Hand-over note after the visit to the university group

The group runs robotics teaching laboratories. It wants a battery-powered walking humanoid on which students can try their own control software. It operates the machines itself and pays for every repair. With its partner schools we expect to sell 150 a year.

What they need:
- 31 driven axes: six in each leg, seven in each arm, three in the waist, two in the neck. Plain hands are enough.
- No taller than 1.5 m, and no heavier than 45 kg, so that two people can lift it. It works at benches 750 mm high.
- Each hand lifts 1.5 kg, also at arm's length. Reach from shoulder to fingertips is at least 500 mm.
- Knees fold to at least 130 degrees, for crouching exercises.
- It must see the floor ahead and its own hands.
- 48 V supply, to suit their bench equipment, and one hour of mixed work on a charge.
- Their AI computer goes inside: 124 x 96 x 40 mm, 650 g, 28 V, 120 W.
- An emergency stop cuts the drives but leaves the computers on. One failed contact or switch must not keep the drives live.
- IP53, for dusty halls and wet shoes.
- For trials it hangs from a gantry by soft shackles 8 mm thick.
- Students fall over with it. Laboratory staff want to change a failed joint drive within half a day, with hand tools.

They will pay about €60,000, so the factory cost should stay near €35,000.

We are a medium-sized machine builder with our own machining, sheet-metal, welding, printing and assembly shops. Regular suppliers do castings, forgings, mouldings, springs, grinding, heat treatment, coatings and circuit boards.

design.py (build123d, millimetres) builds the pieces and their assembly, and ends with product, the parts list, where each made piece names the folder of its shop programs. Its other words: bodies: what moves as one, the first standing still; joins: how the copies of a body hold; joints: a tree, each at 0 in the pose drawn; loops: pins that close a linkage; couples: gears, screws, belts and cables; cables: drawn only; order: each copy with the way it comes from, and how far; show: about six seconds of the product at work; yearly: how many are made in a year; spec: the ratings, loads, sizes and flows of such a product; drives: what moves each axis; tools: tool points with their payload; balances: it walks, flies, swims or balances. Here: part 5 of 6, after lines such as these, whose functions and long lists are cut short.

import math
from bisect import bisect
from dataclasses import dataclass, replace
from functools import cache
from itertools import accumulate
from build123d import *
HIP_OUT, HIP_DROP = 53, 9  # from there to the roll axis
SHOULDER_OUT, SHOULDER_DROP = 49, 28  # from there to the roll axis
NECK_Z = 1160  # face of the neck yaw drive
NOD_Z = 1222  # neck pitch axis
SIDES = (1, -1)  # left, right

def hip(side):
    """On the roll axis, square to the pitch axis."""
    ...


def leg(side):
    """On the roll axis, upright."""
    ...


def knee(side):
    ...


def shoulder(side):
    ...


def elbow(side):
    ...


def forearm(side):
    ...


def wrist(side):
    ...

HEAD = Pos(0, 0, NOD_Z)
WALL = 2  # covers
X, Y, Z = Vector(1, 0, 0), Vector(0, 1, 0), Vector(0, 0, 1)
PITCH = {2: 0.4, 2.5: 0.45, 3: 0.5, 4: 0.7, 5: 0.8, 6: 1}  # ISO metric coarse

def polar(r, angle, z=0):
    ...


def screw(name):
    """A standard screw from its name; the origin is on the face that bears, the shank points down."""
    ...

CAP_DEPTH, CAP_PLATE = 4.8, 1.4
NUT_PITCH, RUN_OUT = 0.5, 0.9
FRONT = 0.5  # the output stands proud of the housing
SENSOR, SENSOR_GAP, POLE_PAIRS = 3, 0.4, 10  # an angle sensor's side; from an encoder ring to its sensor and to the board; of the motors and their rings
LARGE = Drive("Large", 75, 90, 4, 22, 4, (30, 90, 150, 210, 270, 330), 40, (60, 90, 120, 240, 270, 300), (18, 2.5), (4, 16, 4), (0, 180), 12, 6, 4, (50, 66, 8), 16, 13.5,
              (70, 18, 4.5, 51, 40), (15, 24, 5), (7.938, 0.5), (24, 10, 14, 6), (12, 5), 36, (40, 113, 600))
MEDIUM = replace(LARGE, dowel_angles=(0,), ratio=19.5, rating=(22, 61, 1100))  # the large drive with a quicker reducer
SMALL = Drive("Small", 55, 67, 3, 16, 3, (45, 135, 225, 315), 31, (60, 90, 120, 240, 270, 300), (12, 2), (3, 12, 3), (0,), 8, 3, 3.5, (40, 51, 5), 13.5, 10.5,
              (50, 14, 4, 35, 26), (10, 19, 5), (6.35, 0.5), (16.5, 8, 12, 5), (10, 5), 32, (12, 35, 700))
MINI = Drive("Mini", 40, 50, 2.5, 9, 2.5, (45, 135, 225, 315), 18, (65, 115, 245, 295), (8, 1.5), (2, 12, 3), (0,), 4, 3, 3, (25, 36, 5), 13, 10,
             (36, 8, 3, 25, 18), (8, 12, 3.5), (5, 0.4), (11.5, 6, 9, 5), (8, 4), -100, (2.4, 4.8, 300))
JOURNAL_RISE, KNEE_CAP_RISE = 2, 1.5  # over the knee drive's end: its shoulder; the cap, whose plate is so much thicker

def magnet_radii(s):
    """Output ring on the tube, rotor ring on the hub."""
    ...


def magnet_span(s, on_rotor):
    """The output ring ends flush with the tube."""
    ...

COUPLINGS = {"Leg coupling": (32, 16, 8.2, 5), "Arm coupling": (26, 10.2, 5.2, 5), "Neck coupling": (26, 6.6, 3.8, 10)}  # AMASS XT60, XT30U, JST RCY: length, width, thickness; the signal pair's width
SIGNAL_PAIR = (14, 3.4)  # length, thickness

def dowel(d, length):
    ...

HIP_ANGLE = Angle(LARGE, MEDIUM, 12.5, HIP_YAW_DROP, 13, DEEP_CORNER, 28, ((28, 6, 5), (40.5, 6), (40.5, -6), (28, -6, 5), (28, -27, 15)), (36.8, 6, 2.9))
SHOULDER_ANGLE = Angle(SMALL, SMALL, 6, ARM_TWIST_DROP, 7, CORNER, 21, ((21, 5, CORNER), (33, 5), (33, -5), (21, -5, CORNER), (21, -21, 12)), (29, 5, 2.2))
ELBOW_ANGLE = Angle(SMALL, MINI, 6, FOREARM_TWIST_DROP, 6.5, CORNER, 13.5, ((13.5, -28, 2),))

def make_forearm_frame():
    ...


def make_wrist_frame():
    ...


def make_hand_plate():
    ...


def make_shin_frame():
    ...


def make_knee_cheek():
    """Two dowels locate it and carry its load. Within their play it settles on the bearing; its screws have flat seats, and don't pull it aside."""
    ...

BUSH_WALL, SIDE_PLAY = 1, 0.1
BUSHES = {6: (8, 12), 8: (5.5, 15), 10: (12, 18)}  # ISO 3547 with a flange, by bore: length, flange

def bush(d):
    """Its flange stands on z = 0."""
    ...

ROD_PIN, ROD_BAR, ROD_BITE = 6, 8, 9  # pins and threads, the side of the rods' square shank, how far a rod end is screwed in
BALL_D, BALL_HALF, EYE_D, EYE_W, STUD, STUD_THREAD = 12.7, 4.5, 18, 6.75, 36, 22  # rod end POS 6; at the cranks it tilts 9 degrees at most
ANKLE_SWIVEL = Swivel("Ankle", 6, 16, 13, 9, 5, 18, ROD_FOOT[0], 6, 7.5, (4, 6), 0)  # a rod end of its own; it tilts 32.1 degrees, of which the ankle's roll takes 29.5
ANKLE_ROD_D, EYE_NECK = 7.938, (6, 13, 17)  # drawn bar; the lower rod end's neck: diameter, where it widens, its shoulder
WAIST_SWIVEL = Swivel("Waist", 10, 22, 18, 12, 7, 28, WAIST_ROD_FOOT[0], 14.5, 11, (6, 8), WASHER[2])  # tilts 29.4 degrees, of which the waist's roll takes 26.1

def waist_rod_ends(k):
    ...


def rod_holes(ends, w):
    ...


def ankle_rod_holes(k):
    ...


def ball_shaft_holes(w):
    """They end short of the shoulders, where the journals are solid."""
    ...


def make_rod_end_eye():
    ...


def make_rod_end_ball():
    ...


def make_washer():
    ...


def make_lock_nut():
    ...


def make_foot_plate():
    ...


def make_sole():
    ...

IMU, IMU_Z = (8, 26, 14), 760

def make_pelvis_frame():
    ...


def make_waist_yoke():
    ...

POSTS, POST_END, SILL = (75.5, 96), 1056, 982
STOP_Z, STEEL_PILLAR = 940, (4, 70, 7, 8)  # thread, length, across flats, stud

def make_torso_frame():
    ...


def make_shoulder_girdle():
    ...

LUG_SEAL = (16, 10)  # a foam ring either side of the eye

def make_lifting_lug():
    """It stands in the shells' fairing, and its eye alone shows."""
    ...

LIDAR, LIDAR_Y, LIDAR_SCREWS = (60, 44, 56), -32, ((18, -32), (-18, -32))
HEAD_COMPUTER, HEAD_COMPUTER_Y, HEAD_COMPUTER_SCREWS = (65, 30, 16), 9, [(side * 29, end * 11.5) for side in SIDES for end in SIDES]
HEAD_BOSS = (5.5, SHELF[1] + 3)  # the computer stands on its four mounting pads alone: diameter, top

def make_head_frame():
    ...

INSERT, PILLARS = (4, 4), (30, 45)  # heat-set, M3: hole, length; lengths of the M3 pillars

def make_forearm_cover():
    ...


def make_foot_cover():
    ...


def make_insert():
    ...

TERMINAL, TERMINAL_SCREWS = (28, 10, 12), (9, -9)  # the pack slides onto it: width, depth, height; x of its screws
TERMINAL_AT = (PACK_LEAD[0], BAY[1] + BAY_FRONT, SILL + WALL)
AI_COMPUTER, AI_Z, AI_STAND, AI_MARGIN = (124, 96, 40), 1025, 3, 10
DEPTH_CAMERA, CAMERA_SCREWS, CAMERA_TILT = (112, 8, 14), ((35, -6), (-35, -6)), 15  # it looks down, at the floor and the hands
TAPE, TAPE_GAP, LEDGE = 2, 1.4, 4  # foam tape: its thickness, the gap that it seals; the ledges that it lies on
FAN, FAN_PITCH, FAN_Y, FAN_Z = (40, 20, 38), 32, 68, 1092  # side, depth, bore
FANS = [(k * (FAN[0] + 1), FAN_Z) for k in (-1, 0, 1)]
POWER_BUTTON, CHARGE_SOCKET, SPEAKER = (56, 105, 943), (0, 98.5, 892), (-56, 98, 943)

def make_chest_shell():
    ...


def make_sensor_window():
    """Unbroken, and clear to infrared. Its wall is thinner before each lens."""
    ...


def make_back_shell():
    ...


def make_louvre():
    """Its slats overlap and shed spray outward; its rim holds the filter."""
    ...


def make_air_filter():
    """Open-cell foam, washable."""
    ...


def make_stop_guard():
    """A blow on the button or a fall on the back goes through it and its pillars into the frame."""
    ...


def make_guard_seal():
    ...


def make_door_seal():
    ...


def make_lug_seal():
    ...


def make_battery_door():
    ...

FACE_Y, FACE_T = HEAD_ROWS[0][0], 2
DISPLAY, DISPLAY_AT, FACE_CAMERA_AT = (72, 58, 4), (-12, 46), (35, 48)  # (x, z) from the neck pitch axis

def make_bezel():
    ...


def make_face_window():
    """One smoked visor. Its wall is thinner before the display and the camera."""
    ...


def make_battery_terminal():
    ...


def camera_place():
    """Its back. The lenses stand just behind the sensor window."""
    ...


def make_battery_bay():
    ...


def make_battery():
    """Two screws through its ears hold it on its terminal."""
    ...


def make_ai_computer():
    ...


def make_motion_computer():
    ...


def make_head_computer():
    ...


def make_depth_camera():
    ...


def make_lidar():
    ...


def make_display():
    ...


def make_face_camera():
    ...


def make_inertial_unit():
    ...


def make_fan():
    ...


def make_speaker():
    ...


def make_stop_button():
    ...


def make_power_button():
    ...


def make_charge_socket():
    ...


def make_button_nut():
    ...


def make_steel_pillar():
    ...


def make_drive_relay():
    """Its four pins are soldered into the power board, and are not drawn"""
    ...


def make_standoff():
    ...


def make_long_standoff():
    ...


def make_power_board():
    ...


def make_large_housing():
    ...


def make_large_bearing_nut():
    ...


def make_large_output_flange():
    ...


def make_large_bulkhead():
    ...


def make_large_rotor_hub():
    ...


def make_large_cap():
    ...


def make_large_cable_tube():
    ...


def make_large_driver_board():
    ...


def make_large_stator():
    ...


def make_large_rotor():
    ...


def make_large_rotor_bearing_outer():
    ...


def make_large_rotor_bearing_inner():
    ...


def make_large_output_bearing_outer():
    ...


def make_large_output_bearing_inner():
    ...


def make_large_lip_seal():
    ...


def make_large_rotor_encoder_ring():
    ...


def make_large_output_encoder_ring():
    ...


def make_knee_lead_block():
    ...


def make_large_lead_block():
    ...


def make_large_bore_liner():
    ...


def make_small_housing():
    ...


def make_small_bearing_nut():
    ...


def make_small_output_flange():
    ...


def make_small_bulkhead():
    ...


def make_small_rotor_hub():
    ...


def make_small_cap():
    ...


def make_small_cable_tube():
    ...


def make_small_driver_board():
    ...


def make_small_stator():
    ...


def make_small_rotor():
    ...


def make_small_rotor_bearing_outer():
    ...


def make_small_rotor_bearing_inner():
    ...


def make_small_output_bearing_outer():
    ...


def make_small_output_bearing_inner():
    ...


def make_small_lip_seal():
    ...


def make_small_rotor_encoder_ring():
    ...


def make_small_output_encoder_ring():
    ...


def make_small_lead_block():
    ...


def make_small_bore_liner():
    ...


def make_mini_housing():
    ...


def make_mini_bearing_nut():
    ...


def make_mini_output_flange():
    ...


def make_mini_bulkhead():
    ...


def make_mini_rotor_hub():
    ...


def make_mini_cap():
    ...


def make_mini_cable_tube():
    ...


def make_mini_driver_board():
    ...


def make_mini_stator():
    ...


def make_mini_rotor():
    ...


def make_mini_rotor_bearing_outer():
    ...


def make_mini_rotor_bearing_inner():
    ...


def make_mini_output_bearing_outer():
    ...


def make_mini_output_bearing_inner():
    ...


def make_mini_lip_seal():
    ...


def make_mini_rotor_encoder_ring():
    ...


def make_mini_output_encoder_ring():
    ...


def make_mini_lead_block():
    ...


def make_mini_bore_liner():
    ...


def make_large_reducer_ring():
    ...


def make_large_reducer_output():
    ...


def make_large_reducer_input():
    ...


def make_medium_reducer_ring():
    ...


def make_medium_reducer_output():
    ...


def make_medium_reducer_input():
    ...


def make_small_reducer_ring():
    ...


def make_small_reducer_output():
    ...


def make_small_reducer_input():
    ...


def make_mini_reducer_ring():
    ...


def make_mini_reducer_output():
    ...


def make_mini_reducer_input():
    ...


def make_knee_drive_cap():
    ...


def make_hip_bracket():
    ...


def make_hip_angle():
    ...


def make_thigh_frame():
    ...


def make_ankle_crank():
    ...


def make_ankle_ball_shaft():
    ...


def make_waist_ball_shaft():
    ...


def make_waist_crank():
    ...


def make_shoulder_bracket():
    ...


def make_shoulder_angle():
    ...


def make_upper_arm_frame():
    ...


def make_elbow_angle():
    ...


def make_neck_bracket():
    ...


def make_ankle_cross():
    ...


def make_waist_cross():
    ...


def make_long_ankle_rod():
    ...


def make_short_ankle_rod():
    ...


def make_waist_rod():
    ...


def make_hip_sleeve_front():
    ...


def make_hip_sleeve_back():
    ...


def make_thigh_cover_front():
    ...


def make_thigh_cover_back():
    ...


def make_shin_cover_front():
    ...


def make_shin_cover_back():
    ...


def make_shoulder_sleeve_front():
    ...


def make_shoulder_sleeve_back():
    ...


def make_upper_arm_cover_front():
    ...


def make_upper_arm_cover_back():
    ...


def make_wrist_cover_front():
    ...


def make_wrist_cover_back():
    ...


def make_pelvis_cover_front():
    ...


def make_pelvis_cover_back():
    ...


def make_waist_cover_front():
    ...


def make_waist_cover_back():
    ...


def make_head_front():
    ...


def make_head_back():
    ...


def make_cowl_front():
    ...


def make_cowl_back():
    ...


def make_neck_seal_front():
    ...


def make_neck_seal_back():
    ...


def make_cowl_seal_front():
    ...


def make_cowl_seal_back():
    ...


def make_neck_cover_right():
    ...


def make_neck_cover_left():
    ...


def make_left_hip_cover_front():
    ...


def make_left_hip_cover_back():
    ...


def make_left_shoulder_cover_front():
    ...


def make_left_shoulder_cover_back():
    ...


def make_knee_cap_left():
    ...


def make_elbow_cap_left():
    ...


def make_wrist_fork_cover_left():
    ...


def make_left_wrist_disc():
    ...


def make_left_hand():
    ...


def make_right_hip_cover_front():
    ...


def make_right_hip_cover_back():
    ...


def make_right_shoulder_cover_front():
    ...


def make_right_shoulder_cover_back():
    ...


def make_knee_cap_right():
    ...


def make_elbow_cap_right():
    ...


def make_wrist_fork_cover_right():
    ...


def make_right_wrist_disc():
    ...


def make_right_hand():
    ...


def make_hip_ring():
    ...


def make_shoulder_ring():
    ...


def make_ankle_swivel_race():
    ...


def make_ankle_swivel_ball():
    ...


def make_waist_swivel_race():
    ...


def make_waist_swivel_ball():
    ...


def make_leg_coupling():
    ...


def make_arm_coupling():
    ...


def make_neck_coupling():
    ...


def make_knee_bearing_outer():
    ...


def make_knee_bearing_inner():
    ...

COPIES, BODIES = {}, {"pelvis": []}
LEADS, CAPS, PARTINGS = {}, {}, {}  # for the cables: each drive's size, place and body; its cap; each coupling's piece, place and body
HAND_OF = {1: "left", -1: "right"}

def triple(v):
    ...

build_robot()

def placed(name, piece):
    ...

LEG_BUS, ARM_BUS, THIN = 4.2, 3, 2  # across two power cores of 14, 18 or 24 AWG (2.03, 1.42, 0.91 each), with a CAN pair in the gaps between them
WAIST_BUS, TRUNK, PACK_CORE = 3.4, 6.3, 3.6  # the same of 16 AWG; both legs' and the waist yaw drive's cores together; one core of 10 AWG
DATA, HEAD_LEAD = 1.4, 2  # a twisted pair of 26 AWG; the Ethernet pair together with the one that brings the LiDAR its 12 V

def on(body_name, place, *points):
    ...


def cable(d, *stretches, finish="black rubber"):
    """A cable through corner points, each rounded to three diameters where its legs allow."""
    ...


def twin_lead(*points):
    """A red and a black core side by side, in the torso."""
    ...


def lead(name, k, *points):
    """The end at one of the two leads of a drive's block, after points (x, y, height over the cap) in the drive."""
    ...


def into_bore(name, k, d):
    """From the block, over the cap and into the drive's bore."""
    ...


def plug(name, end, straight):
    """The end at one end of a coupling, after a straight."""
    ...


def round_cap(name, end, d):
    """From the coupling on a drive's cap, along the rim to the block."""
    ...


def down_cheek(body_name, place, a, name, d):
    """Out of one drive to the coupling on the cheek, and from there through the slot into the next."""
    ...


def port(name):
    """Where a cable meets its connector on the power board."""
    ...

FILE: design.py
def wire_leg(side):
    n, d = HAND_OF[side], LEG_BUS
    inward = lambda *points: on(f"{n} hip", hip(side), *((side * x, y, z) for x, y, z in points))
    thigh, shin = (lambda *points, part=part: on(f"{n} {part}", knee(side), *points) for part in ("thigh", "shin"))
    x, y, z = port(f"{n} leg")
    cable(d, on("torso", Location(), (x, y, z), (x, y, z - 9), TRUNK_START))
    cable(d, on("pelvis", Location(), TRUNK_END, (side * 3, -30, TRUNK_END[2])), plug(f"{n} hip pitch", side, 17))
    cable(d, plug(f"{n} hip pitch", -side, 17)[::-1], on("pelvis", Location(), (side * 4, 32, 716)), lead(f"{n} hip pitch", -side, (24, -side * 8, 7)))
    cable(d, into_bore(f"{n} hip pitch", side, d), inward((-40.5, 0, HIP_DROP), (-41, -38.5, HIP_DROP), (-14, -37.5, 30)), plug(f"{n} hip roll", side, 14))
    round_cap(f"{n} hip roll", -side, d)
    upper, lower = down_cheek(f"{n} hip angle", leg(side), HIP_ANGLE, f"{n} hip yaw", d)
    cable(d, into_bore(f"{n} hip roll", side, d), upper)
    cable(d, lower)
    cable(d, lead(f"{n} hip yaw", -1), thigh((-3.5, -25.5, 169), (-19, -24, 163)), plug(f"{n} knee", 1, 25))
    cable(d, plug(f"{n} knee", -1, 14)[::-1], thigh((-14, -31, 28), (-21, -29, 28), (-39, -21, 34.5)), lead(f"{n} knee", 1, (29, 9, 6)))
    under_cap = (KNEE_CAP_RISE - CAP_PLATE - CAP_DEPTH) / -2 - LARGE.length
    cable(d, on(f"{n} thigh", LEADS[f"{n} knee"][1], (19, -1, under_cap), (6, -0.3, under_cap), (-1, 0, under_cap), (-0.6, 0, under_cap + 12)),
          shin((34, 0, 0.6), (43, 0, 0.6), (42.7, 4.5, -28), (36, 4.5, -42), (27, 4.5, -44), (25, 15, -47.2), (18, 21.8, -47.4), (15, 23.5, -56), (13, 30.3, -62.3)), plug(f"{n} upper ankle crank", -1, 8))
    round_cap(f"{n} upper ankle crank", 1, d)
    cable(d, lead(f"{n} upper ankle crank", -1, (18, -2, 13))[::-1], plug(f"{n} lower ankle crank", 1, 20))
    round_cap(f"{n} lower ankle crank", -1, d)


def wire_arm(side):
    n, d = HAND_OF[side], ARM_BUS
    mirrored = lambda body_name, place, *points: on(body_name, place, *((side * x, y, z) for x, y, z in points))
    fork = lambda *points: on(f"{n} wrist fork", wrist(side), *points)
    x, y, z = port(f"{n} arm")
    cable(d, mirrored("torso", Location(), (abs(x), y, z), (abs(x), 64, z), (96, 60, 944), (100, 21, 996), (100, 20, 1030), (95, 40, 1054), (56, 41, 1086), (43, 18, 1104)), lead(f"{n} shoulder pitch", -side, (19, -side * 2.25, 9)))
    cable(d, into_bore(f"{n} shoulder pitch", side, d), mirrored(f"{n} shoulder", shoulder(side), (-37, 0, SHOULDER_DROP), (-37, -17, SHOULDER_DROP), (-18, -30.1, 24)), plug(f"{n} shoulder roll", side, 11))
    round_cap(f"{n} shoulder roll", -side, d)
    upper, lower = down_cheek(f"{n} shoulder angle", shoulder(side), SHOULDER_ANGLE, f"{n} arm twist", d)
    cable(d, into_bore(f"{n} shoulder roll", side, d), upper)
    cable(d, lower)
    cable(d, lead(f"{n} arm twist", -1), on(f"{n} upper arm", elbow(side), (-3.5, -17, 73.5), (-12, -13, 71), (-12, -7, 52), (-12, 4, 40), (-12, 19, 24), (-31, 22, 22)), plug(f"{n} elbow", -1, 12))
    round_cap(f"{n} elbow", 1, d)
    upper, lower = down_cheek(f"{n} forearm", forearm(side) * Rot(0, 0, -90), ELBOW_ANGLE, f"{n} forearm twist", d)
    cable(d, into_bore(f"{n} elbow", -1, d), upper)
    cable(d, lower)
    cable(d, lead(f"{n} forearm twist", -1), fork((-13, -2.25, 60), (-17, -17, 58)), plug(f"{n} wrist pitch", 1, 10))
    cable(d, plug(f"{n} wrist pitch", -1, 13)[::-1], fork((27, -16, 20), (31.5, -14, 4), (31.5, 0, 0)), into_bore(f"{n} wrist pitch", 1, d)[::-1])
    cable(d, lead(f"{n} wrist pitch", -1), on(f"{n} wrist", wrist(side), (-29, 8, 12), (-27.5, 23, -3), (-13, 16, -17), (-9, 12, -31.5), (-11, 25.6, -34), (-22, 25.6, -48)), plug(f"{n} wrist roll", 1, 9))
    round_cap(f"{n} wrist roll", -1, d)


def wire_torso():
    here = Location()
    torso = lambda *points: on("torso", here, *points)
    from_board = lambda name, y, *points: (port(name), (port(name)[0], y, port(name)[2]), *points)
    x, y, z = port("battery")
    start, under = TERMINAL_AT[1] + TERMINAL[1] / 2, SILL - PACK_CORE / 2 - 0.3
    for side, colour in zip(SIDES, ("black", "red")):
        beside = x + side * PACK_CORE / 2
        cable(PACK_CORE, torso((beside, start, SILL + WALL), (beside, start, under), (beside, 76, under), (x + side * PACK_CORE, 76, z), (x + side * PACK_CORE, y, z)), finish=f"{colour} rubber")
    cable(WAIST_BUS, torso(*from_board("waist yaw", 62, (-28, 58, 899), TRUNK_START)))
    cable(TRUNK, torso(TRUNK_START, (-46, 14, 858)), on("waist", here, (-44, 0, 826), (0, 0, 826)), on("pelvis", here, TRUNK_END))
    cable(WAIST_BUS, on("pelvis", here, TRUNK_END), lead("waist yaw", 1, (18, 3.5, 9)))
    cable(WAIST_BUS, lead("waist yaw", -1), on("pelvis", here, (4, 26, 733), (8, 42, 737), (50, 32, 740), (53, 6, 744), (51, 0, IMU_Z - IMU[2] / 2)))
    for side in SIDES:
        cable(WAIST_BUS, torso(*from_board(f"{HAND_OF[side]} waist", 66, (side * 92, 62, 917), (side * 96, 39, 936))), lead(f"{HAND_OF[side]} waist crank", side, (28, side * 3.5, 6)))
    twin_lead(*from_board("fans", 56, (95, 54, 974), (101, 27, 1002), (101, 26, 1036), (90, 50, 1068), (FANS[2][0] + FAN[0] / 2, FAN_Y - 12, 1080)))
    for x, z in FANS[1:]:  # from fan to fan
        twin_lead(*((x - FAN[0] / 2 + dx, FAN_Y - FAN[1] - out, z - 13) for dx, out in ((3, 0), (3, 5), (-4, 5), (-4, 0))))
    for name, up in (("first stop", -1), ("second stop", 1)):  # each contact has a jacketed lead of its own
        cable(ARM_BUS, torso(*from_board(name, 62, (18, 62, STOP_Z + 2 * up), (7.6, 56, STOP_Z + 2 * up))), finish="yellow rubber")
    x, y, z = port("neck")
    cable(THIN, torso((x, y, z), (-98, y, z), (-104, 14, 1000), (-105, 14, 1038), (-97, 38, 1064), (-30, 41, 1094), (-2, 14, 1100)), lead("neck yaw", 1))
    flank = AI_COMPUTER[0] / 2 - AI_MARGIN
    cable(ARM_BUS, torso(*from_board("AI computer", 72, (-94, 66, 930), (-101, 30, 975), (-102, -36, 1000), (-74, -62, 1008), (-flank, -62, 1008))))
    x, y, z = port("motion computer")
    cable(LEG_BUS, torso((x, y, z), (98, y, z), (103, 12, 1000), (105, 12, 1038), (100, 40, 1062), (50, 42, 1074), (20, 42, 1075), (20, 28, 1075)))
    cable(ARM_BUS, torso((-flank, -61, 1062), (-67, -60, 1066), (-66, -36, 1075), (-25, -38, 1075), (-25, -28, 1075)), finish="blue rubber")
    cable(ARM_BUS, on("torso", camera_place(), (-DEPTH_CAMERA[0] / 2, -4, -3), (-64, -2, -3)), torso((-66, -67, 1058), (-flank, -68, 1056)))
    cable(DATA, torso((flank, -61, 1062), (66, -60, 1066), (67, -40, 1078), (20, -34, 1098), HEAD_FORK), finish="blue rubber")
    cable(DATA, torso(*from_board("LiDAR", 52, (95, 49, 976), (100, 4, 1002), (101, 4, 1030), (98, 37, 1052), (56, 37, 1094), (16, 12, 1100), HEAD_FORK)))
    for name, bight in SLACK_LEADS.items():
        twin_lead(*from_board(name, *bight))

def wire_head():
    neck = lambda *points: on("neck", Location(), *points)
    head = lambda *points: on("head", HEAD, *points)
    top, flank, lid, fork = NECK_Z + 8, HEAD_COMPUTER[0] / 2 - 7, HEAD_BOSS[1] + HEAD_COMPUTER[2], (33, 8, 22)
    (piece, place, _), beside = PARTINGS["neck pitch"], -(COUPLINGS["Neck coupling"][1] + COUPLINGS["Neck coupling"][3]) / 2
    signals = lambda end: on("neck", place, *((end * (SIGNAL_PAIR[0] / 2 + out), beside, SIGNAL_PAIR[1] / 2) for out in (7, 0)))
    cable(THIN, lead("neck yaw", -1, (1, 0, 2.5), (10.5, -2.25, 2.5))[::-1], neck((0, 1, top), (-14, 1, top), (-26, 6, 1196), (-31, 22, 1207)), plug("neck pitch", -1, 9))
    round_cap("neck pitch", 1, THIN)
    cable(HEAD_LEAD, on("torso", Location(), HEAD_FORK), neck((0, -1, top), (-14, -1, top), (-19, 10, 1194)), signals(-1), finish="blue rubber")
    cable(HEAD_LEAD, signals(1)[::-1], neck((-33, -11, 1212), (-32, 0, NOD_Z)), head((35, 0, 0), fork), finish="blue rubber")
    cable(DATA, head(fork, (42, 19, 36), (40, 13, 56), (flank, 12, 56)), finish="blue rubber")
    cable(DATA, head(fork, (38, -14, 30), (42, -22, 62), (LIDAR[0] / 2, -22, 66)))
    cable(THIN, head((10, 4, lid), (10, 4, lid + 11), (10, LIDAR_Y + LIDAR[1] / 2, lid + 11)), finish="blue rubber")
    cable(THIN, head((-flank, 6, 57), (-39, 6, 57), (-40, -42, 56), (-40, FACE_Y + WALL + DISPLAY[2], 56)))
    cable(THIN, head((flank, 4, 57), (36, 4, 57), (36, -42, 53), (38, FACE_Y + WALL + 8, 52)))


TRUNK_START, TRUNK_END = (-28, 42, 876), (0, 0, 727)  # three buses are laced together through the waist, and part again without a splice
HEAD_FORK = (0, -1, 1101)  # likewise the head's two pairs through the neck
SLACK_LEADS = {  # each lies in a long bight, so that it is plugged in while the back shell still stands off
    "power button": [74, (12, 76, 908), (76, 76, 904), (76, 74, 938), (POWER_BUTTON[0], 72, POWER_BUTTON[2]), Vector(POWER_BUTTON) - 22 * Y],
    "speaker": [76, (-76, 79, 952), (-72, 78, 906), (-32, 78, 906), (SPEAKER[0], 80, SPEAKER[2]), Vector(SPEAKER) - 5.5 * Y],
    "charge": [68, (-56, 70, 910), (-56, 72, 902), (-10, 72, 900), (0, 76, CHARGE_SOCKET[2]), Vector(CHARGE_SOCKET) - 13 * Y]}
for each in SIDES:
    wire_leg(each)
    wire_arm(each)
wire_torso()
wire_head()


if __name__ == "__main__":
    assembly = Compound(children=[
        *placed("Large housing", make_large_housing()),  # Large housing
        *placed("Large bearing nut", make_large_bearing_nut()),  # Large bearing nut
        *placed("Large output flange", make_large_output_flange()),  # Large output flange
        *placed("Large bulkhead", make_large_bulkhead()),  # Large bulkhead
        *placed("Large rotor hub", make_large_rotor_hub()),  # Large rotor hub
        *placed("Large cap", make_large_cap()),  # Large cap
        *placed("Large cable tube", make_large_cable_tube()),  # Large cable tube
        *placed("Large driver board", make_large_driver_board()),  # Large driver board
        *placed("Large stator", make_large_stator()),  # Large stator
        *placed("Large rotor", make_large_rotor()),  # Large rotor
        *placed("Large rotor bearing outer", make_large_rotor_bearing_outer()),  # Large rotor bearing outer
        *placed("Large rotor bearing inner", make_large_rotor_bearing_inner()),  # Large rotor bearing inner
        *placed("Large output bearing outer", make_large_output_bearing_outer()),  # Large output bearing outer
        *placed("Large output bearing inner", make_large_output_bearing_inner()),  # Large output bearing inner
        *placed("Large lip seal", make_large_lip_seal()),  # Large lip seal
        *placed("Large rotor encoder ring", make_large_rotor_encoder_ring()),  # Large rotor encoder ring
        *placed("Large output encoder ring", make_large_output_encoder_ring()),  # Large output encoder ring
        *placed("Large lead block", make_large_lead_block()),  # Large lead block
        *placed("Large bore liner", make_large_bore_liner()),  # Large bore liner
        *placed("Small housing", make_small_housing()),  # Small housing
        *placed("Small bearing nut", make_small_bearing_nut()),  # Small bearing nut
        *placed("Small output flange", make_small_output_flange()),  # Small output flange
        *placed("Small bulkhead", make_small_bulkhead()),  # Small bulkhead
        *placed("Small rotor hub", make_small_rotor_hub()),  # Small rotor hub
        *placed("Small cap", make_small_cap()),  # Small cap
        *placed("Small cable tube", make_small_cable_tube()),  # Small cable tube
        *placed("Small driver board", make_small_driver_board()),  # Small driver board
        *placed("Small stator", make_small_stator()),  # Small stator
        *placed("Small rotor", make_small_rotor()),  # Small rotor
        *placed("Small rotor bearing outer", make_small_rotor_bearing_outer()),  # Small rotor bearing outer
        *placed("Small rotor bearing inner", make_small_rotor_bearing_inner()),  # Small rotor bearing inner
        *placed("Small output bearing outer", make_small_output_bearing_outer()),  # Small output bearing outer
        *placed("Small output bearing inner", make_small_output_bearing_inner()),  # Small output bearing inner
        *placed("Small lip seal", make_small_lip_seal()),  # Small lip seal
        *placed("Small rotor encoder ring", make_small_rotor_encoder_ring()),  # Small rotor encoder ring
        *placed("Small output encoder ring", make_small_output_encoder_ring()),  # Small output encoder ring
        *placed("Small lead block", make_small_lead_block()),  # Small lead block
        *placed("Small bore liner", make_small_bore_liner()),  # Small bore liner
        *placed("Mini housing", make_mini_housing()),  # Mini housing
        *placed("Mini bearing nut", make_mini_bearing_nut()),  # Mini bearing nut
        *placed("Mini output flange", make_mini_output_flange()),  # Mini output flange
        *placed("Mini bulkhead", make_mini_bulkhead()),  # Mini bulkhead
        *placed("Mini rotor hub", make_mini_rotor_hub()),  # Mini rotor hub
        *placed("Mini cap", make_mini_cap()),  # Mini cap
        *placed("Mini cable tube", make_mini_cable_tube()),  # Mini cable tube
        *placed("Mini driver board", make_mini_driver_board()),  # Mini driver board
        *placed("Mini stator", make_mini_stator()),  # Mini stator
        *placed("Mini rotor", make_mini_rotor()),  # Mini rotor
        *placed("Mini rotor bearing outer", make_mini_rotor_bearing_outer()),  # Mini rotor bearing outer
        *placed("Mini rotor bearing inner", make_mini_rotor_bearing_inner()),  # Mini rotor bearing inner
        *placed("Mini output bearing outer", make_mini_output_bearing_outer()),  # Mini output bearing outer
        *placed("Mini output bearing inner", make_mini_output_bearing_inner()),  # Mini output bearing inner
        *placed("Mini lip seal", make_mini_lip_seal()),  # Mini lip seal
        *placed("Mini rotor encoder ring", make_mini_rotor_encoder_ring()),  # Mini rotor encoder ring
        *placed("Mini output encoder ring", make_mini_output_encoder_ring()),  # Mini output encoder ring
        *placed("Mini lead block", make_mini_lead_block()),  # Mini lead block
        *placed("Mini bore liner", make_mini_bore_liner()),  # Mini bore liner
        *placed("Large reducer ring", make_large_reducer_ring()),  # Large reducer ring
        *placed("Large reducer output", make_large_reducer_output()),  # Large reducer output
        *placed("Large reducer input", make_large_reducer_input()),  # Large reducer input
        *placed("Medium reducer ring", make_medium_reducer_ring()),  # Medium reducer ring
        *placed("Medium reducer output", make_medium_reducer_output()),  # Medium reducer output
        *placed("Medium reducer input", make_medium_reducer_input()),  # Medium reducer input
        *placed("Small reducer ring", make_small_reducer_ring()),  # Small reducer ring
        *placed("Small reducer output", make_small_reducer_output()),  # Small reducer output
        *placed("Small reducer input", make_small_reducer_input()),  # Small reducer input
        *placed("Mini reducer ring", make_mini_reducer_ring()),  # Mini reducer ring
        *placed("Mini reducer output", make_mini_reducer_output()),  # Mini reducer output
        *placed("Mini reducer input", make_mini_reducer_input()),  # Mini reducer input
        *placed("Knee lead block", make_knee_lead_block()),  # Knee lead block
        *placed("Knee drive cap", make_knee_drive_cap()),  # Knee drive cap
        *placed("Pelvis frame", make_pelvis_frame()),  # Pelvis frame
        *placed("Hip bracket", make_hip_bracket()),  # Hip bracket
        *placed("Hip angle", make_hip_angle()),  # Hip angle
        *placed("Thigh frame", make_thigh_frame()),  # Thigh frame
        *placed("Knee cheek", make_knee_cheek()),  # Knee cheek
        *placed("Ankle crank", make_ankle_crank()),  # Ankle crank
        *placed("Waist yoke", make_waist_yoke()),  # Waist yoke
        *placed("Waist crank", make_waist_crank()),  # Waist crank
        *placed("Torso frame", make_torso_frame()),  # Torso frame
        *placed("Shoulder girdle", make_shoulder_girdle()),  # Shoulder girdle
        *placed("Shoulder bracket", make_shoulder_bracket()),  # Shoulder bracket
        *placed("Shoulder angle", make_shoulder_angle()),  # Shoulder angle
        *placed("Upper arm frame", make_upper_arm_frame()),  # Upper arm frame
        *placed("Elbow angle", make_elbow_angle()),  # Elbow angle
        *placed("Forearm frame", make_forearm_frame()),  # Forearm frame
        *placed("Wrist frame", make_wrist_frame()),  # Wrist frame
        *placed("Hand plate", make_hand_plate()),  # Hand plate
        *placed("Neck bracket", make_neck_bracket()),  # Neck bracket
        *placed("Head frame", make_head_frame()),  # Head frame
        *placed("Shin frame", make_shin_frame()),  # Shin frame
        *placed("Foot plate", make_foot_plate()),  # Foot plate
        *placed("Lifting lug", make_lifting_lug()),  # Lifting lug
        *placed("Ankle cross", make_ankle_cross()),  # Ankle cross
        *placed("Waist cross", make_waist_cross()),  # Waist cross
        *placed("Long ankle rod", make_long_ankle_rod()),  # Long ankle rod
        *placed("Short ankle rod", make_short_ankle_rod()),  # Short ankle rod
        *placed("Waist rod", make_waist_rod()),  # Waist rod
        *placed("Ankle ball shaft", make_ankle_ball_shaft()),  # Ankle ball shaft
        *placed("Waist ball shaft", make_waist_ball_shaft()),  # Waist ball shaft
        *placed("Hip sleeve front", make_hip_sleeve_front()),  # Hip sleeve front
        *placed("Hip sleeve back", make_hip_sleeve_back()),  # Hip sleeve back
        *placed("Thigh cover front", make_thigh_cover_front()),  # Thigh cover front
        *placed("Thigh cover back", make_thigh_cover_back()),  # Thigh cover back
        *placed("Shin cover front", make_shin_cover_front()),  # Shin cover front
        *placed("Shin cover back", make_shin_cover_back()),  # Shin cover back
        *placed("Shoulder sleeve front", make_shoulder_sleeve_front()),  # Shoulder sleeve front
        *placed("Shoulder sleeve back", make_shoulder_sleeve_back()),  # Shoulder sleeve back
        *placed("Upper arm cover front", make_upper_arm_cover_front()),  # Upper arm cover front
        *placed("Upper arm cover back", make_upper_arm_cover_back()),  # Upper arm cover back
        *placed("Wrist cover front", make_wrist_cover_front()),  # Wrist cover front
        *placed("Wrist cover back", make_wrist_cover_back()),  # Wrist cover back
        *placed("Pelvis cover front", make_pelvis_cover_front()),  # Pelvis cover front
        *placed("Pelvis cover back", make_pelvis_cover_back()),  # Pelvis cover back
        *placed("Waist cover front", make_waist_cover_front()),  # Waist cover front
        *placed("Waist cover back", make_waist_cover_back()),  # Waist cover back
        *placed("Head front", make_head_front()),  # Head front
        *placed("Head back", make_head_back()),  # Head back
        *placed("Cowl front", make_cowl_front()),  # Cowl front
        *placed("Cowl back", make_cowl_back()),  # Cowl back
        *placed("Neck cover right", make_neck_cover_right()),  # Neck cover right
        *placed("Neck cover left", make_neck_cover_left()),  # Neck cover left
        *placed("Left hip cover front", make_left_hip_cover_front()),  # Left hip cover front
        *placed("Left hip cover back", make_left_hip_cover_back()),  # Left hip cover back
        *placed("Left shoulder cover front", make_left_shoulder_cover_front()),  # Left shoulder cover front
        *placed("Left shoulder cover back", make_left_shoulder_cover_back()),  # Left shoulder cover back
        *placed("Knee cap left", make_knee_cap_left()),  # Knee cap left
        *placed("Elbow cap left", make_elbow_cap_left()),  # Elbow cap left
        *placed("Wrist fork cover left", make_wrist_fork_cover_left()),  # Wrist fork cover left
        *placed("Left wrist disc", make_left_wrist_disc()),  # Left wrist disc
        *placed("Left hand", make_left_hand()),  # Left hand
        *placed("Right hip cover front", make_right_hip_cover_front()),  # Right hip cover front
        *placed("Right hip cover back", make_right_hip_cover_back()),  # Right hip cover back
        *placed("Right shoulder cover front", make_right_shoulder_cover_front()),  # Right shoulder cover front
        *placed("Right shoulder cover back", make_right_shoulder_cover_back()),  # Right shoulder cover back
        *placed("Knee cap right", make_knee_cap_right()),  # Knee cap right
        *placed("Elbow cap right", make_elbow_cap_right()),  # Elbow cap right
        *placed("Wrist fork cover right", make_wrist_fork_cover_right()),  # Wrist fork cover right
        *placed("Right wrist disc", make_right_wrist_disc()),  # Right wrist disc
        *placed("Right hand", make_right_hand()),  # Right hand
        *placed("Forearm cover", make_forearm_cover()),  # Forearm cover
        *placed("Foot cover", make_foot_cover()),  # Foot cover
        *placed("Chest shell", make_chest_shell()),  # Chest shell
        *placed("Back shell", make_back_shell()),  # Back shell
        *placed("Battery door", make_battery_door()),  # Battery door
        *placed("Bezel", make_bezel()),  # Bezel
        *placed("Battery bay", make_battery_bay()),  # Battery bay
        *placed("Louvre", make_louvre()),  # Louvre
        *placed("Air filter", make_air_filter()),  # Air filter
        *placed("Stop guard", make_stop_guard()),  # Stop guard
        *placed("Guard seal", make_guard_seal()),  # Guard seal
        *placed("Door seal", make_door_seal()),  # Door seal
        *placed("Lug seal", make_lug_seal()),  # Lug seal
        *placed("Neck seal front", make_neck_seal_front()),  # Neck seal front
        *placed("Neck seal back", make_neck_seal_back()),  # Neck seal back
        *placed("Cowl seal front", make_cowl_seal_front()),  # Cowl seal front
        *placed("Cowl seal back", make_cowl_seal_back()),  # Cowl seal back
        *placed("Steel pillar", make_steel_pillar()),  # Steel pillar
        *placed("Drive relay", make_drive_relay()),  # Drive relay
        *placed("Hip ring", make_hip_ring()),  # Hip ring
        *placed("Shoulder ring", make_shoulder_ring()),  # Shoulder ring
        *placed("Face window", make_face_window()),  # Face window
        *placed("Sensor window", make_sensor_window()),  # Sensor window
        *placed("Sole", make_sole()),  # Sole
        *placed("Power board", make_power_board()),  # Power board
        *placed("Leg coupling", make_leg_coupling()),  # Leg coupling
        *placed("Arm coupling", make_arm_coupling()),  # Arm coupling
        *placed("Neck coupling", make_neck_coupling()),  # Neck coupling
        *placed("Rod end eye", make_rod_end_eye()),  # Rod end eye
        *placed("Rod end ball", make_rod_end_ball()),  # Rod end ball
        *placed("Ankle swivel race", make_ankle_swivel_race()),  # Ankle swivel race
        *placed("Ankle swivel ball", make_ankle_swivel_ball()),  # Ankle swivel ball
        *placed("Waist swivel race", make_waist_swivel_race()),  # Waist swivel race
        *placed("Waist swivel ball", make_waist_swivel_ball()),  # Waist swivel ball
        *placed("Washer", make_washer()),  # Washer
        *placed("Battery", make_battery()),  # Battery
        *placed("Battery terminal", make_battery_terminal()),  # Battery terminal
        *placed("AI computer", make_ai_computer()),  # AI computer
        *placed("Motion computer", make_motion_computer()),  # Motion computer
        *placed("Head computer", make_head_computer()),  # Head computer
        *placed("Depth camera", make_depth_camera()),  # Depth camera
        *placed("LiDAR", make_lidar()),  # LiDAR
        *placed("Display", make_display()),  # Display
        *placed("Face camera", make_face_camera()),  # Face camera
        *placed("Inertial unit", make_inertial_unit()),  # Inertial unit
        *placed("Fan", make_fan()),  # Fan
        *placed("Speaker", make_speaker()),  # Speaker
        *placed("Stop button", make_stop_button()),  # Stop button
        *placed("Power button", make_power_button()),  # Power button
        *placed("Charge socket", make_charge_socket()),  # Charge socket
        *placed("Button nut", make_button_nut()),  # Button nut
        *placed("Standoff", make_standoff()),  # Standoff
        *placed("Long standoff", make_long_standoff()),  # Long standoff
        *placed("Knee bearing outer", make_knee_bearing_outer()),  # Knee bearing outer
        *placed("Knee bearing inner", make_knee_bearing_inner()),  # Knee bearing inner
        *placed("Dowel 2x12", dowel(2, 12)),  # Dowel 2x12
        *placed("Dowel 3x12", dowel(3, 12)),  # Dowel 3x12
        *placed("Dowel 4x10", dowel(4, 10)),  # Dowel 4x10
        *placed("Dowel 4x16", dowel(4, 16)),  # Dowel 4x16
        *placed("Flanged bush 10", bush(10)),  # Flanged bush 10
        *placed("Flanged bush 6", bush(6)),  # Flanged bush 6
        *placed("Flanged bush 8", bush(8)),  # Flanged bush 8
        *placed("INSERT M3x4", make_insert()),  # INSERT M3x4
        *placed("ISO10642 M2.5x14", screw("ISO10642 M2.5x14")),  # ISO10642 M2.5x14
        *placed("ISO10642 M2.5x16", screw("ISO10642 M2.5x16")),  # ISO10642 M2.5x16
        *placed("ISO10642 M2x4", screw("ISO10642 M2x4")),  # ISO10642 M2x4
        *placed("ISO10642 M2x5", screw("ISO10642 M2x5")),  # ISO10642 M2x5
        *placed("ISO10642 M3x10", screw("ISO10642 M3x10")),  # ISO10642 M3x10
        *placed("ISO10642 M3x16", screw("ISO10642 M3x16")),  # ISO10642 M3x16
        *placed("ISO10642 M4x20", screw("ISO10642 M4x20")),  # ISO10642 M4x20
        *placed("ISO10642 M4x25", screw("ISO10642 M4x25")),  # ISO10642 M4x25
        *placed("ISO10642 M5x12", screw("ISO10642 M5x12")),  # ISO10642 M5x12
        *placed("ISO4035 M6", make_lock_nut()),  # ISO4035 M6
        *placed("ISO4762 M2.5x6", screw("ISO4762 M2.5x6")),  # ISO4762 M2.5x6
        *placed("ISO4762 M2.5x8", screw("ISO4762 M2.5x8")),  # ISO4762 M2.5x8
        *placed("ISO4762 M3x10", screw("ISO4762 M3x10")),  # ISO4762 M3x10
        *placed("ISO4762 M3x12", screw("ISO4762 M3x12")),  # ISO4762 M3x12
        *placed("ISO4762 M3x20", screw("ISO4762 M3x20")),  # ISO4762 M3x20
        *placed("ISO4762 M3x30", screw("ISO4762 M3x30")),  # ISO4762 M3x30
        *placed("ISO4762 M3x35", screw("ISO4762 M3x35")),  # ISO4762 M3x35
        *placed("ISO4762 M3x40", screw("ISO4762 M3x40")),  # ISO4762 M3x40
        *placed("ISO4762 M3x8", screw("ISO4762 M3x8")),  # ISO4762 M3x8
        *placed("ISO4762 M4x12", screw("ISO4762 M4x12")),  # ISO4762 M4x12
        *placed("ISO4762 M5x22", screw("ISO4762 M5x22")),  # ISO4762 M5x22
        *placed("ISO7380 M2.5x8", screw("ISO7380 M2.5x8")),  # ISO7380 M2.5x8
        *placed("ISO7380 M3x10", screw("ISO7380 M3x10")),  # ISO7380 M3x10
        *placed("ISO7380 M3x6", screw("ISO7380 M3x6")),  # ISO7380 M3x6
        *placed("ISO7380 M3x8", screw("ISO7380 M3x8")),  # ISO7380 M3x8
        *placed("ISO7380 M4x10", screw("ISO7380 M4x10")),  # ISO7380 M4x10
        *placed("ISO7380 M4x12", screw("ISO7380 M4x12")),  # ISO7380 M4x12
        *placed("ISO7380 M4x6", screw("ISO7380 M4x6")),  # ISO7380 M4x6
        *placed("ISO7380 M6x8", screw("ISO7380 M6x8")),  # ISO7380 M6x8
        *placed("ISO7380 M6x16", screw("ISO7380 M6x16")),  # ISO7380 M6x16
        *placed("Pin 10x50", dowel(10, 50)),  # Pin 10x50
        *placed("Pin 10x60", dowel(10, 60)),  # Pin 10x60
        *placed("Pin 6x40", dowel(6, 40)),  # Pin 6x40
        *placed("Pin 8x40", dowel(8, 40)),  # Pin 8x40
        *placed("TAPPING 2.2x13", screw("TAPPING 2.2x13")),  # TAPPING 2.2x13
        *placed("TAPPING 2.2x19", screw("TAPPING 2.2x19")),  # TAPPING 2.2x19
        *placed("TAPPING 2.9x16", screw("TAPPING 2.9x16")),  # TAPPING 2.9x16
        *placed("TAPPING 2.9x19", screw("TAPPING 2.9x19")),  # TAPPING 2.9x19
        *placed("TAPPING 2.9x22", screw("TAPPING 2.9x22")),  # TAPPING 2.9x22
        *placed("TAPPING 2.9x25", screw("TAPPING 2.9x25")),  # TAPPING 2.9x25
        *placed("TAPPING 2.9x32", screw("TAPPING 2.9x32")),  # TAPPING 2.9x32
        *placed("TAPPING 2.9x45", screw("TAPPING 2.9x45")),  # TAPPING 2.9x45
        *placed("TAPPING 2.9x9.5", screw("TAPPING 2.9x9.5")),  # TAPPING 2.9x9.5
    ])


# ---------------------------------------------------------------- product
LINK = ("aluminium 7075-T6", "light grey anodised aluminium")
WHITE_METAL = ("aluminium 7075-T6", "#ececec paint")
DRIVE_METAL = ("aluminium 7075-T6", "dark grey anodised aluminium")
STEEL = ("alloy steel 42CrMo4", "blackened steel")
STAINLESS = ("stainless steel 304", "stainless steel")
WHITE, DARK, BLACK, NYLON = ("PA12", "#ececec paint"), ("PA12", "#3c3d40 paint"), ("PA12", "#101010 paint"), ("PA12", "grey plastic")
MOULDED = ("PC-ABS", "#ececec paint")
SMOKED, RUBBER, BOARD = ("PC", "#0c0c0e plastic"), ("rubber", "light grey rubber"), ("FR4", "green")
# The reducer sets, the mini motor and the mini output bearing are built to these sizes by their suppliers, not taken from stock; their teeth and rollers are left out
# Data of each size: motor torque (N m), rotor bearing, and grams of stator, rotor, reducer ring, output and input, output bearing
CATALOGUE = {"Large": (1.25, "BEARING 6802", 273, 112, 70, 275, 33, 80), "Small": (0.42, "BEARING 6800", 112, 52, 45, 130, 9, 27), "Mini": (0.08, "ball bearing MR128, 8 x 12 x 3.5", 40, 14, 36, 22, 12, 18)}


def made(folder, kind, threads=None):
    return {"folder": folder, "material": kind[0], "finish": kind[1], **({"threads": threads} if threads else {})}


def bought(name, material, finish, grams, threads=None):
    return {"bought": name, "material": material, "finish": finish, "grams": grams, **({"threads": threads} if threads else {})}


def thread(male, d, start, end, pitch=None):
    return {"male": male, "d": d, "pitch": pitch or PITCH[d], "from": triple(start), "to": triple(end)}


def nut_thread(s, male):
    return thread(male, s.nut_thread, (0, 0, -FRONT), (0, 0, RUN_OUT - s.nut_t), NUT_PITCH)


def tapped_threads(holes):
    return [thread(False, hole.d, hole.at, hole.at + hole.along * hole.thread) for hole in holes if hole.thread]


def reducer_parts(title, s):
    name = "strain wave reducer, short hollow cup set 8, 100 to 1, 2.4 N m" if s is MINI else f"planetary reducer set, two stages, hollow, ring {s.bearing[1]}, {s.ratio} to 1, {s.rating[0]} N m"
    ring, output, shaft = CATALOGUE[s.name][4:7]
    holes = [thread(False, s.screw, *(polar(s.out_circle / 2, a, -depth) for depth in (s.out_t, s.plate))) for a in s.out_angles]
    return {f"{title} reducer ring": bought(name, "alloy steel", "grey steel", ring), f"{title} reducer output": bought(name, "alloy steel", "bright steel", output, holes),
            f"{title} reducer input": bought(name, "alloy steel", "bright steel", shaft)}


def drive_parts(s):
    torque, balls, coil, magnets, *_, rollers = CATALOGUE[s.name]
    motor = f"frameless torque motor {s.motor[0]} x {s.motor[1]}, bore {s.motor[4]}, {torque} N m, 48 V"
    crossed = "crossed roller bearing {} x {} x {}".format(*s.bearing)
    ring = lambda grams: {"bought": balls} if balls.startswith("BEARING") else bought(balls, "bearing steel", "ground steel", grams)

    def magnet(k, poles):
        (inner, outer), (start, end) = magnet_radii(s)[k], magnet_span(s, k)
        grams = round(math.pi * (outer ** 2 - inner ** 2) * (end - start) * 0.0075, 1)
        return bought(f"encoder magnet ring {2 * outer:g} x {2 * inner:.1f} x {end - start:g}, {poles}", "sintered neodymium N42SH", "nickel", grams)

    parts = {"stator": bought(motor, "laminated silicon steel and copper", "copper", coil), "rotor": bought(motor, "steel ring with neodymium magnets", "nickel", magnets),
             "rotor bearing outer": ring(0.6), "rotor bearing inner": ring(0.4),
             "output bearing outer": bought(crossed, "bearing steel", "ground steel", rollers * 0.55), "output bearing inner": bought(crossed, "bearing steel", "ground steel", rollers * 0.45),
             "lip seal": bought(f"shaft lip seal {s.seal[0]:g} x {s.seal[1]:g}, moulded to order", "rubber NBR", "black rubber", 1),
             "rotor encoder ring": magnet(1, f"{POLE_PAIRS} pole pairs on its outer face"), "output encoder ring": magnet(0, "two poles, diametral"),
             "bore liner": bought(f"PTFE sleeve {s.tube[0]:.1f} x {s.tube[1]:g}, {s.out_t + s.pilot[1]:g} long", "PTFE", "white plastic", 0.2),
             "lead block": bought(f"strain relief {s.leads[2]} x {s.leads[1]} with a lid for the cap, moulded to order on two bus leads of up to {18 if s is MINI else 14} AWG, 48 V {10 if s is MINI else 30} A and CAN", "PA6", "black plastic", 2)}
    return {f"{s.name} {part}": entry for part, entry in parts.items()}


def pin_sizes(name):
    return [int(n) for n in name.split()[1].split("x")]


def hard_dowel(name, kind):
    """Hardened and ground; the tapped end by which a pull dowel is drawn out is not drawn"""
    d, length = pin_sizes(name)
    return bought(f"hardened {kind}, {d} x {length}", "bearing steel", "ground steel", round(math.pi * d * d / 4 * length * 0.0078, 1))


def flanged_bush(d):
    length, flange = BUSHES[d]
    grams = math.pi * BUSH_WALL * ((d + BUSH_WALL) * (length - BUSH_WALL) + (flange ** 2 - d ** 2) / 4) * 0.0075
    return bought(f"flanged composite bush, {d} bore x {length:g} long", "steel, bronze and PTFE", "bronze", round(grams, 1))


def standoff(length, grams, d=3, stud=6, material="brass"):
    return bought(f"pillar M{d}, {length} long, stud and tapped end", material, "nickel", grams, [thread(True, d, (0, 0, 0), (0, 0, -stud)), thread(False, d, (0, 0, length), (0, 0, length - stud - 1))])


def foam_tape(grams):
    return bought(f"self-adhesive sealing tape, closed-cell EPDM foam, {TAPE} thick, cut to length", "foam", "light grey foam", grams)


def swivel_parts(w, race, ball):
    name = f"spherical plain bearing GE {w.bore} FW, {w.bore} x {w.outside} x {w.ball_w}, PTFE lined"
    return {f"{w.name} swivel race": bought(name, "steel", "blackened steel", race), f"{w.name} swivel ball": bought(name, "bearing steel", "blackened steel", ball)}


ROD_END = "rod end POS 6, male M6, bore 6, 4.9 kN, tilts 13 degrees"
BALL_HEAD = "high-misalignment rod end, male M6, ball of GE 6 FW, 6 x 13 x 9, PTFE lined, 4 kN, tilts 32 degrees"
BUTTON_THREAD = [thread(True, 16, (0, 0, 0), (0, 0, -9.5), 1)]


def both(**moves):
    return {f"{HAND_OF[side]} {joint.replace('_', ' ')}": value for side in SIDES for joint, value in moves.items()}


def stride(lifted, planted):
    """One leg swings forward with the opposite arm."""
    return {f"{lifted} hip pitch": 55, f"{lifted} knee": 85, f"{lifted} ankle pitch": 20, f"{planted} hip pitch": 0, f"{planted} knee": 0, f"{planted} ankle pitch": 0,
            f"{planted} shoulder pitch": 45, f"{lifted} shoulder pitch": -20}


SHOW = [
    {"move": {**stride("left", "right"), **both(elbow=35, shoulder_roll=8), "left hip roll": 10, "left hip yaw": 15, "left ankle roll": 10, "waist yaw": -10}, "seconds": 1},
    {"move": {**stride("right", "left"), "left hip roll": 0, "left hip yaw": 0, "left ankle roll": 0, "right hip roll": 10, "right hip yaw": 15, "right ankle roll": -10, "waist yaw": 10}, "seconds": 1},
    {"move": {"right hip pitch": -55, "right hip roll": 0, "right hip yaw": 0, "right knee": 140, "waist yaw": 0}, "seconds": 1},
    {"move": {**both(hip_pitch=0, hip_roll=0, hip_yaw=0, knee=0, ankle_pitch=0, ankle_roll=0, shoulder_pitch=55, elbow=20, forearm_twist=-30, wrist_roll=15),
              "waist yaw": 35, "waist pitch": 15, "neck yaw": 20, "neck pitch": 20}, "seconds": 1.2},
    {"move": {**both(elbow=65, wrist_pitch=-25), "waist yaw": -30, "waist pitch": 0, "neck yaw": -25, "neck pitch": 0}, "seconds": 1.1},
    {"move": {**both(shoulder_pitch=15, forearm_twist=0, wrist_pitch=0, wrist_roll=0), "left elbow": 0, "right shoulder roll": 85, "right arm twist": 80, "right elbow": 45,
              "waist yaw": 0, "waist roll": 8, "neck yaw": 0, "neck pitch": -10}, "seconds": 1.1},
    {"move": {"right elbow": 10, "right wrist pitch": 30}, "seconds": 0.6},
]

product = {
    "name": "Compact humanoid robot, 31 axes",
    "yearly": 150,
    "pieces": {
        "Large housing": made("large_housing", DRIVE_METAL, [nut_thread(LARGE, False)]),
        "Large bearing nut": made("large_bearing_nut", DRIVE_METAL, [nut_thread(LARGE, True)]),
        "Large output flange": made("large_output_flange", DRIVE_METAL),
        "Large bulkhead": made("large_bulkhead", DRIVE_METAL),
        "Large rotor hub": made("large_rotor_hub", DRIVE_METAL),
        "Large cap": made("large_cap", DRIVE_METAL),
        "Large cable tube": made("large_cable_tube", STAINLESS),
        "Large driver board": made("large_driver_board", BOARD),
        "Small housing": made("small_housing", DRIVE_METAL, [nut_thread(SMALL, False)]),
        "Small bearing nut": made("small_bearing_nut", DRIVE_METAL, [nut_thread(SMALL, True)]),
        "Small output flange": made("small_output_flange", DRIVE_METAL),
        "Small bulkhead": made("small_bulkhead", DRIVE_METAL),
        "Small rotor hub": made("small_rotor_hub", DRIVE_METAL),
        "Small cap": made("small_cap", DRIVE_METAL),
        "Small cable tube": made("small_cable_tube", STAINLESS),
        "Small driver board": made("small_driver_board", BOARD),
        "Mini housing": made("mini_housing", DRIVE_METAL, [nut_thread(MINI, False)]),
        "Mini bearing nut": made("mini_bearing_nut", DRIVE_METAL, [nut_thread(MINI, True)]),
        "Mini output flange": made("mini_output_flange", DRIVE_METAL),
        "Mini bulkhead": made("mini_bulkhead", DRIVE_METAL),
        "Mini rotor hub": made("mini_rotor_hub", DRIVE_METAL),
        "Mini cap": made("mini_cap", DRIVE_METAL),
        "Mini cable tube": made("mini_cable_tube", STAINLESS),
        "Mini driver board": made("mini_driver_board", BOARD),
        "Knee drive cap": made("knee_drive_cap", DRIVE_METAL),
        "Pelvis frame": made("pelvis_frame", LINK),
        "Hip bracket": made("hip_bracket", LINK),
        "Hip angle": made("hip_angle", LINK),
        "Thigh frame": made("thigh_frame", LINK),
        "Knee cheek": made("knee_cheek", LINK),
        "Ankle crank": made("ankle_crank", LINK),
        "Waist yoke": made("waist_yoke", LINK),
        "Waist crank": made("waist_crank", LINK),
        "Torso frame": made("torso_frame", LINK),
        "Shoulder girdle": made("shoulder_girdle", LINK),
        "Shoulder bracket": made("shoulder_bracket", LINK),
        "Shoulder angle": made("shoulder_angle", LINK),
        "Upper arm frame": made("upper_arm_frame", LINK),
        "Elbow angle": made("elbow_angle", LINK),
        "Forearm frame": made("forearm_frame", LINK),
        "Wrist frame": made("wrist_frame", LINK),
        "Hand plate": made("hand_plate", LINK),
        "Neck bracket": made("neck_bracket", LINK),
        "Head frame": made("head_frame", LINK),
        "Shin frame": made("shin_frame", LINK),
        "Foot plate": made("foot_plate", LINK),
        "Lifting lug": made("lifting_lug", WHITE_METAL),
        "Ankle cross": made("ankle_cross", STEEL),
        "Waist cross": made("waist_cross", STEEL),
        "Long ankle rod": made("long_ankle_rod", STEEL, tapped_threads(ankle_rod_holes(0))),
        "Short ankle rod": made("short_ankle_rod", STEEL, tapped_threads(ankle_rod_holes(1))),
        "Waist rod": made("waist_rod", STEEL, tapped_threads(rod_holes(waist_rod_ends(0), WAIST_SWIVEL))),
        "Ankle ball shaft": made("ankle_ball_shaft", STEEL, tapped_threads(ball_shaft_holes(ANKLE_SWIVEL))),
        "Waist ball shaft": made("waist_ball_shaft", STEEL, tapped_threads(ball_shaft_holes(WAIST_SWIVEL))),
        "Hip sleeve front": made("hip_sleeve_front", WHITE),
        "Hip sleeve back": made("hip_sleeve_back", WHITE),
        "Thigh cover front": made("thigh_cover_front", MOULDED),
        "Thigh cover back": made("thigh_cover_back", MOULDED),
        "Shin cover front": made("shin_cover_front", MOULDED),
        "Shin cover back": made("shin_cover_back", MOULDED),
        "Shoulder sleeve front": made("shoulder_sleeve_front", WHITE),
        "Shoulder sleeve back": made("shoulder_sleeve_back", WHITE),
        "Upper arm cover front": made("upper_arm_cover_front", WHITE),
        "Upper arm cover back": made("upper_arm_cover_back", WHITE),
        "Wrist cover front": made("wrist_cover_front", WHITE),
        "Wrist cover back": made("wrist_cover_back", WHITE),

        "Pelvis cover front": made("pelvis_cover_front", WHITE),
        "Pelvis cover back": made("pelvis_cover_back", WHITE),
        "Waist cover front": made("waist_cover_front", DARK),
        "Waist cover back": made("waist_cover_back", DARK),
        "Head front": made("head_front", WHITE),
        "Head back": made("head_back", WHITE),
        "Cowl front": made("cowl_front", DARK),
        "Cowl back": made("cowl_back", DARK),
        "Neck cover right": made("neck_cover_right", DARK),
        "Neck cover left": made("neck_cover_left", DARK),
        "Left hip cover front": made("left_hip_cover_front", WHITE),
        "Left hip cover back": made("left_hip_cover_back", WHITE),
        "Left shoulder cover front": made("left_shoulder_cover_front", WHITE),
        "Left shoulder cover back": made("left_shoulder_cover_back", WHITE),
        "Knee cap left": made("knee_cap_left", WHITE),
        "Elbow cap left": made("elbow_cap_left", WHITE),
        "Wrist fork cover left": made("wrist_fork_cover_left", WHITE),
        "Left wrist disc": made("left_wrist_disc", WHITE),
        "Left hand": made("left_hand", WHITE),
        "Right hip cover front": made("right_hip_cover_front", WHITE),
        "Right hip cover back": made("right_hip_cover_back", WHITE),
        "Right shoulder cover front": made("right_shoulder_cover_front", WHITE),
        "Right shoulder cover back": made("right_shoulder_cover_back", WHITE),
        "Knee cap right": made("knee_cap_right", WHITE),
        "Elbow cap right": made("elbow_cap_right", WHITE),
        "Wrist fork cover right": made("wrist_fork_cover_right", WHITE),
        "Right wrist disc": made("right_wrist_disc", WHITE),
        "Right hand": made("right_hand", WHITE),
        "Forearm cover": made("forearm_cover", WHITE),
        "Foot cover": made("foot_cover", WHITE),
        "Chest shell": made("chest_shell", MOULDED),
        "Back shell": made("back_shell", MOULDED),
        "Battery door": made("battery_door", WHITE),
        "Bezel": made("bezel", WHITE),
        "Battery bay": made("battery_bay", NYLON),
        "Louvre": made("louvre", WHITE),
        "Air filter": made("air_filter", ("foam", "black foam")),
        "Stop guard": made("stop_guard", ("aluminium 7075-T6", "yellow anodised aluminium")),
        "Hip ring": made("hip_ring", BLACK),
        "Shoulder ring": made("shoulder_ring", BLACK),
        "Face window": made("face_window", SMOKED),
        "Sensor window": made("sensor_window", SMOKED),
        "Sole": made("sole", RUBBER),
        "Power board": made("power_board", BOARD),
        **drive_parts(LARGE), **drive_parts(SMALL), **drive_parts(MINI),
        **reducer_parts("Large", LARGE), **reducer_parts("Medium", MEDIUM), **reducer_parts("Small", SMALL), **reducer_parts("Mini", MINI),
        "Knee lead block": drive_parts(LARGE)["Large lead block"] | {"bought": "strain relief with a lid for the knee's cap, moulded to order on two bus leads of 14 AWG, 48 V 30 A and CAN"},
        "Knee bearing outer": {"bought": "BEARING 6805"},
        "Knee bearing inner": {"bought": "BEARING 6805"},
        "Rod end eye": bought(ROD_END, "steel", "blackened steel", 13, [thread(True, ROD_PIN, (0, 0, -STUD), (0, 0, STUD_THREAD - STUD))]),
        "Rod end ball": bought(ROD_END, "bearing steel", "blackened steel", 5.4),
        "Ankle swivel race": bought(BALL_HEAD, "steel", "blackened steel", 12, [thread(True, ROD_PIN, (0, 0, EYE_NECK[2] + ROD_BITE), (0, 0, EYE_NECK[2]))]),
        "Ankle swivel ball": bought(BALL_HEAD, "bearing steel", "blackened steel", 5.7),
        **swivel_parts(WAIST_SWIVEL, 8, 13),
        "Washer": bought("hardened small washer ISO 7092, 6.4 x 11 x 1.6", "steel", "blackened steel", 0.8),
        "Leg coupling": bought("keyed plug and socket XT60, 30 A, with a two-way PicoBlade pair, 21 x 8.2 x 32 mated", "PA6", "yellow plastic", 9),
        "Arm coupling": bought("keyed plug and socket XT30U, 15 A, with a two-way PicoBlade pair, 15.2 x 5.2 x 26 mated", "PA6", "yellow plastic", 3),
        "Neck coupling": bought("keyed plug and socket JST RCY, 3 A, with a six-way PicoBlade pair, 16.6 x 3.8 x 26 mated", "PA6", "red plastic", 2),
        "Battery": bought("lithium-ion battery pack 48 V 9 Ah, 60 A, 13S2P of 21700 cells, with protection board and thermistor, cased to order", "cells in a plastic case", "dark grey plastic", 2600),
        "Battery terminal": bought("keyed blade terminal block for a slide-on pack, 60 A, with its lead", "PA6", "black plastic", 14),
        "AI computer": bought("AI computer module 2070 TFLOPS with carrier, heat sink and blower, 28 V 120 W", "aluminium and FR4", "black anodised aluminium", 650),
        "Motion computer": bought("motion computer with six CAN FD ports, Wi-Fi and heat sink, 12 V 15 W", "aluminium and FR4", "black anodised aluminium", 160),
        "Head computer": bought("single-board computer 65 x 30 with USB and display ports, fed over single-pair Ethernet, 28 V 7 W with what its ports feed", "FR4", "green", 30),
        "Depth camera": bought("stereo depth camera module 112 x 14 x 8, base 95, USB 5 V", "aluminium", "black paint", 30),
        "LiDAR": bought("solid-state LiDAR 60 x 44 x 56, USB data and a supply lead of its own, 12 V 8 W", "aluminium", "dark grey paint", 220, [thread(False, 3, (x, 0, 0), (x, 0, 6)) for x, _ in LIDAR_SCREWS]),
        "Display": bought("display module 3.5 inch, 5 V", "glass", "black", 35),
        "Face camera": bought("camera module 16 x 16, USB 5 V", "plastic", "black plastic", 6),
        "Inertial unit": bought("inertial measurement unit, 9 to 60 V, CAN", "aluminium", "red anodised aluminium", 9),
        "Fan": bought("axial fan 40 x 40 x 20 with solid corners, holes on 32, 12 V 1.2 W, 15 m3/h", "pbt, glass-filled", "black plastic", 28),
        "Speaker": bought("flat voice speaker 36 mm with a waterproof film cone, 8 ohm 0.5 W", "steel", "black", 9),
        "Stop button": bought("emergency stop button 16 mm, 30 mm head, twist release, 2 NC, IP65", "PA6", "red plastic", 16, BUTTON_THREAD),
        "Power button": bought("latching steel power switch for a 16 mm hole, 60 V 1 A, IP65", "stainless steel", "stainless steel", 12, BUTTON_THREAD),
        "Charge socket": bought("circular panel socket for a 16 mm hole, two poles, 7 A, potted, IP65", "zinc alloy", "nickel", 9, BUTTON_THREAD),
        "Button nut": bought("panel nut M16 x 1", "brass", "nickel", 2, [thread(False, 16, (0, 0, 0), (0, 0, 3), 1)]),
        "Standoff": standoff(PILLARS[0], 6.5),
        "Long standoff": standoff(PILLARS[1], 9.8),
        "Steel pillar": standoff(STEEL_PILLAR[1], 23, STEEL_PILLAR[0], STEEL_PILLAR[3], "steel"),
        "Drive relay": bought("power relay for a circuit board, one make contact with blow-out magnet, 80 A 72 V DC, coil 12 V 1.6 W", "PBT", "black plastic", 42),
        "Guard seal": foam_tape(0.3), "Door seal": foam_tape(0.6), "Lug seal": bought("self-adhesive washer, closed-cell EPDM foam, {} x {} x 2".format(*LUG_SEAL), "foam", "light grey foam", 0.1), "Cowl seal front": foam_tape(0.4), "Cowl seal back": foam_tape(0.4),
        **{f"Neck seal {end}": bought("self-adhesive wiper strip, water-repellent felt, 3 x 3, cut to length", "felt", "black felt", 0.4) for end in ("front", "back")},
        **{f"Flanged bush {d}": flanged_bush(d) for d in BUSHES},
        **{name: hard_dowel(name, "pull dowel ISO 8735") for name in COPIES if name.startswith("Pin")},
        **{name: hard_dowel(name, "dowel pin ISO 8734") for name in COPIES if name.startswith("Dowel")},
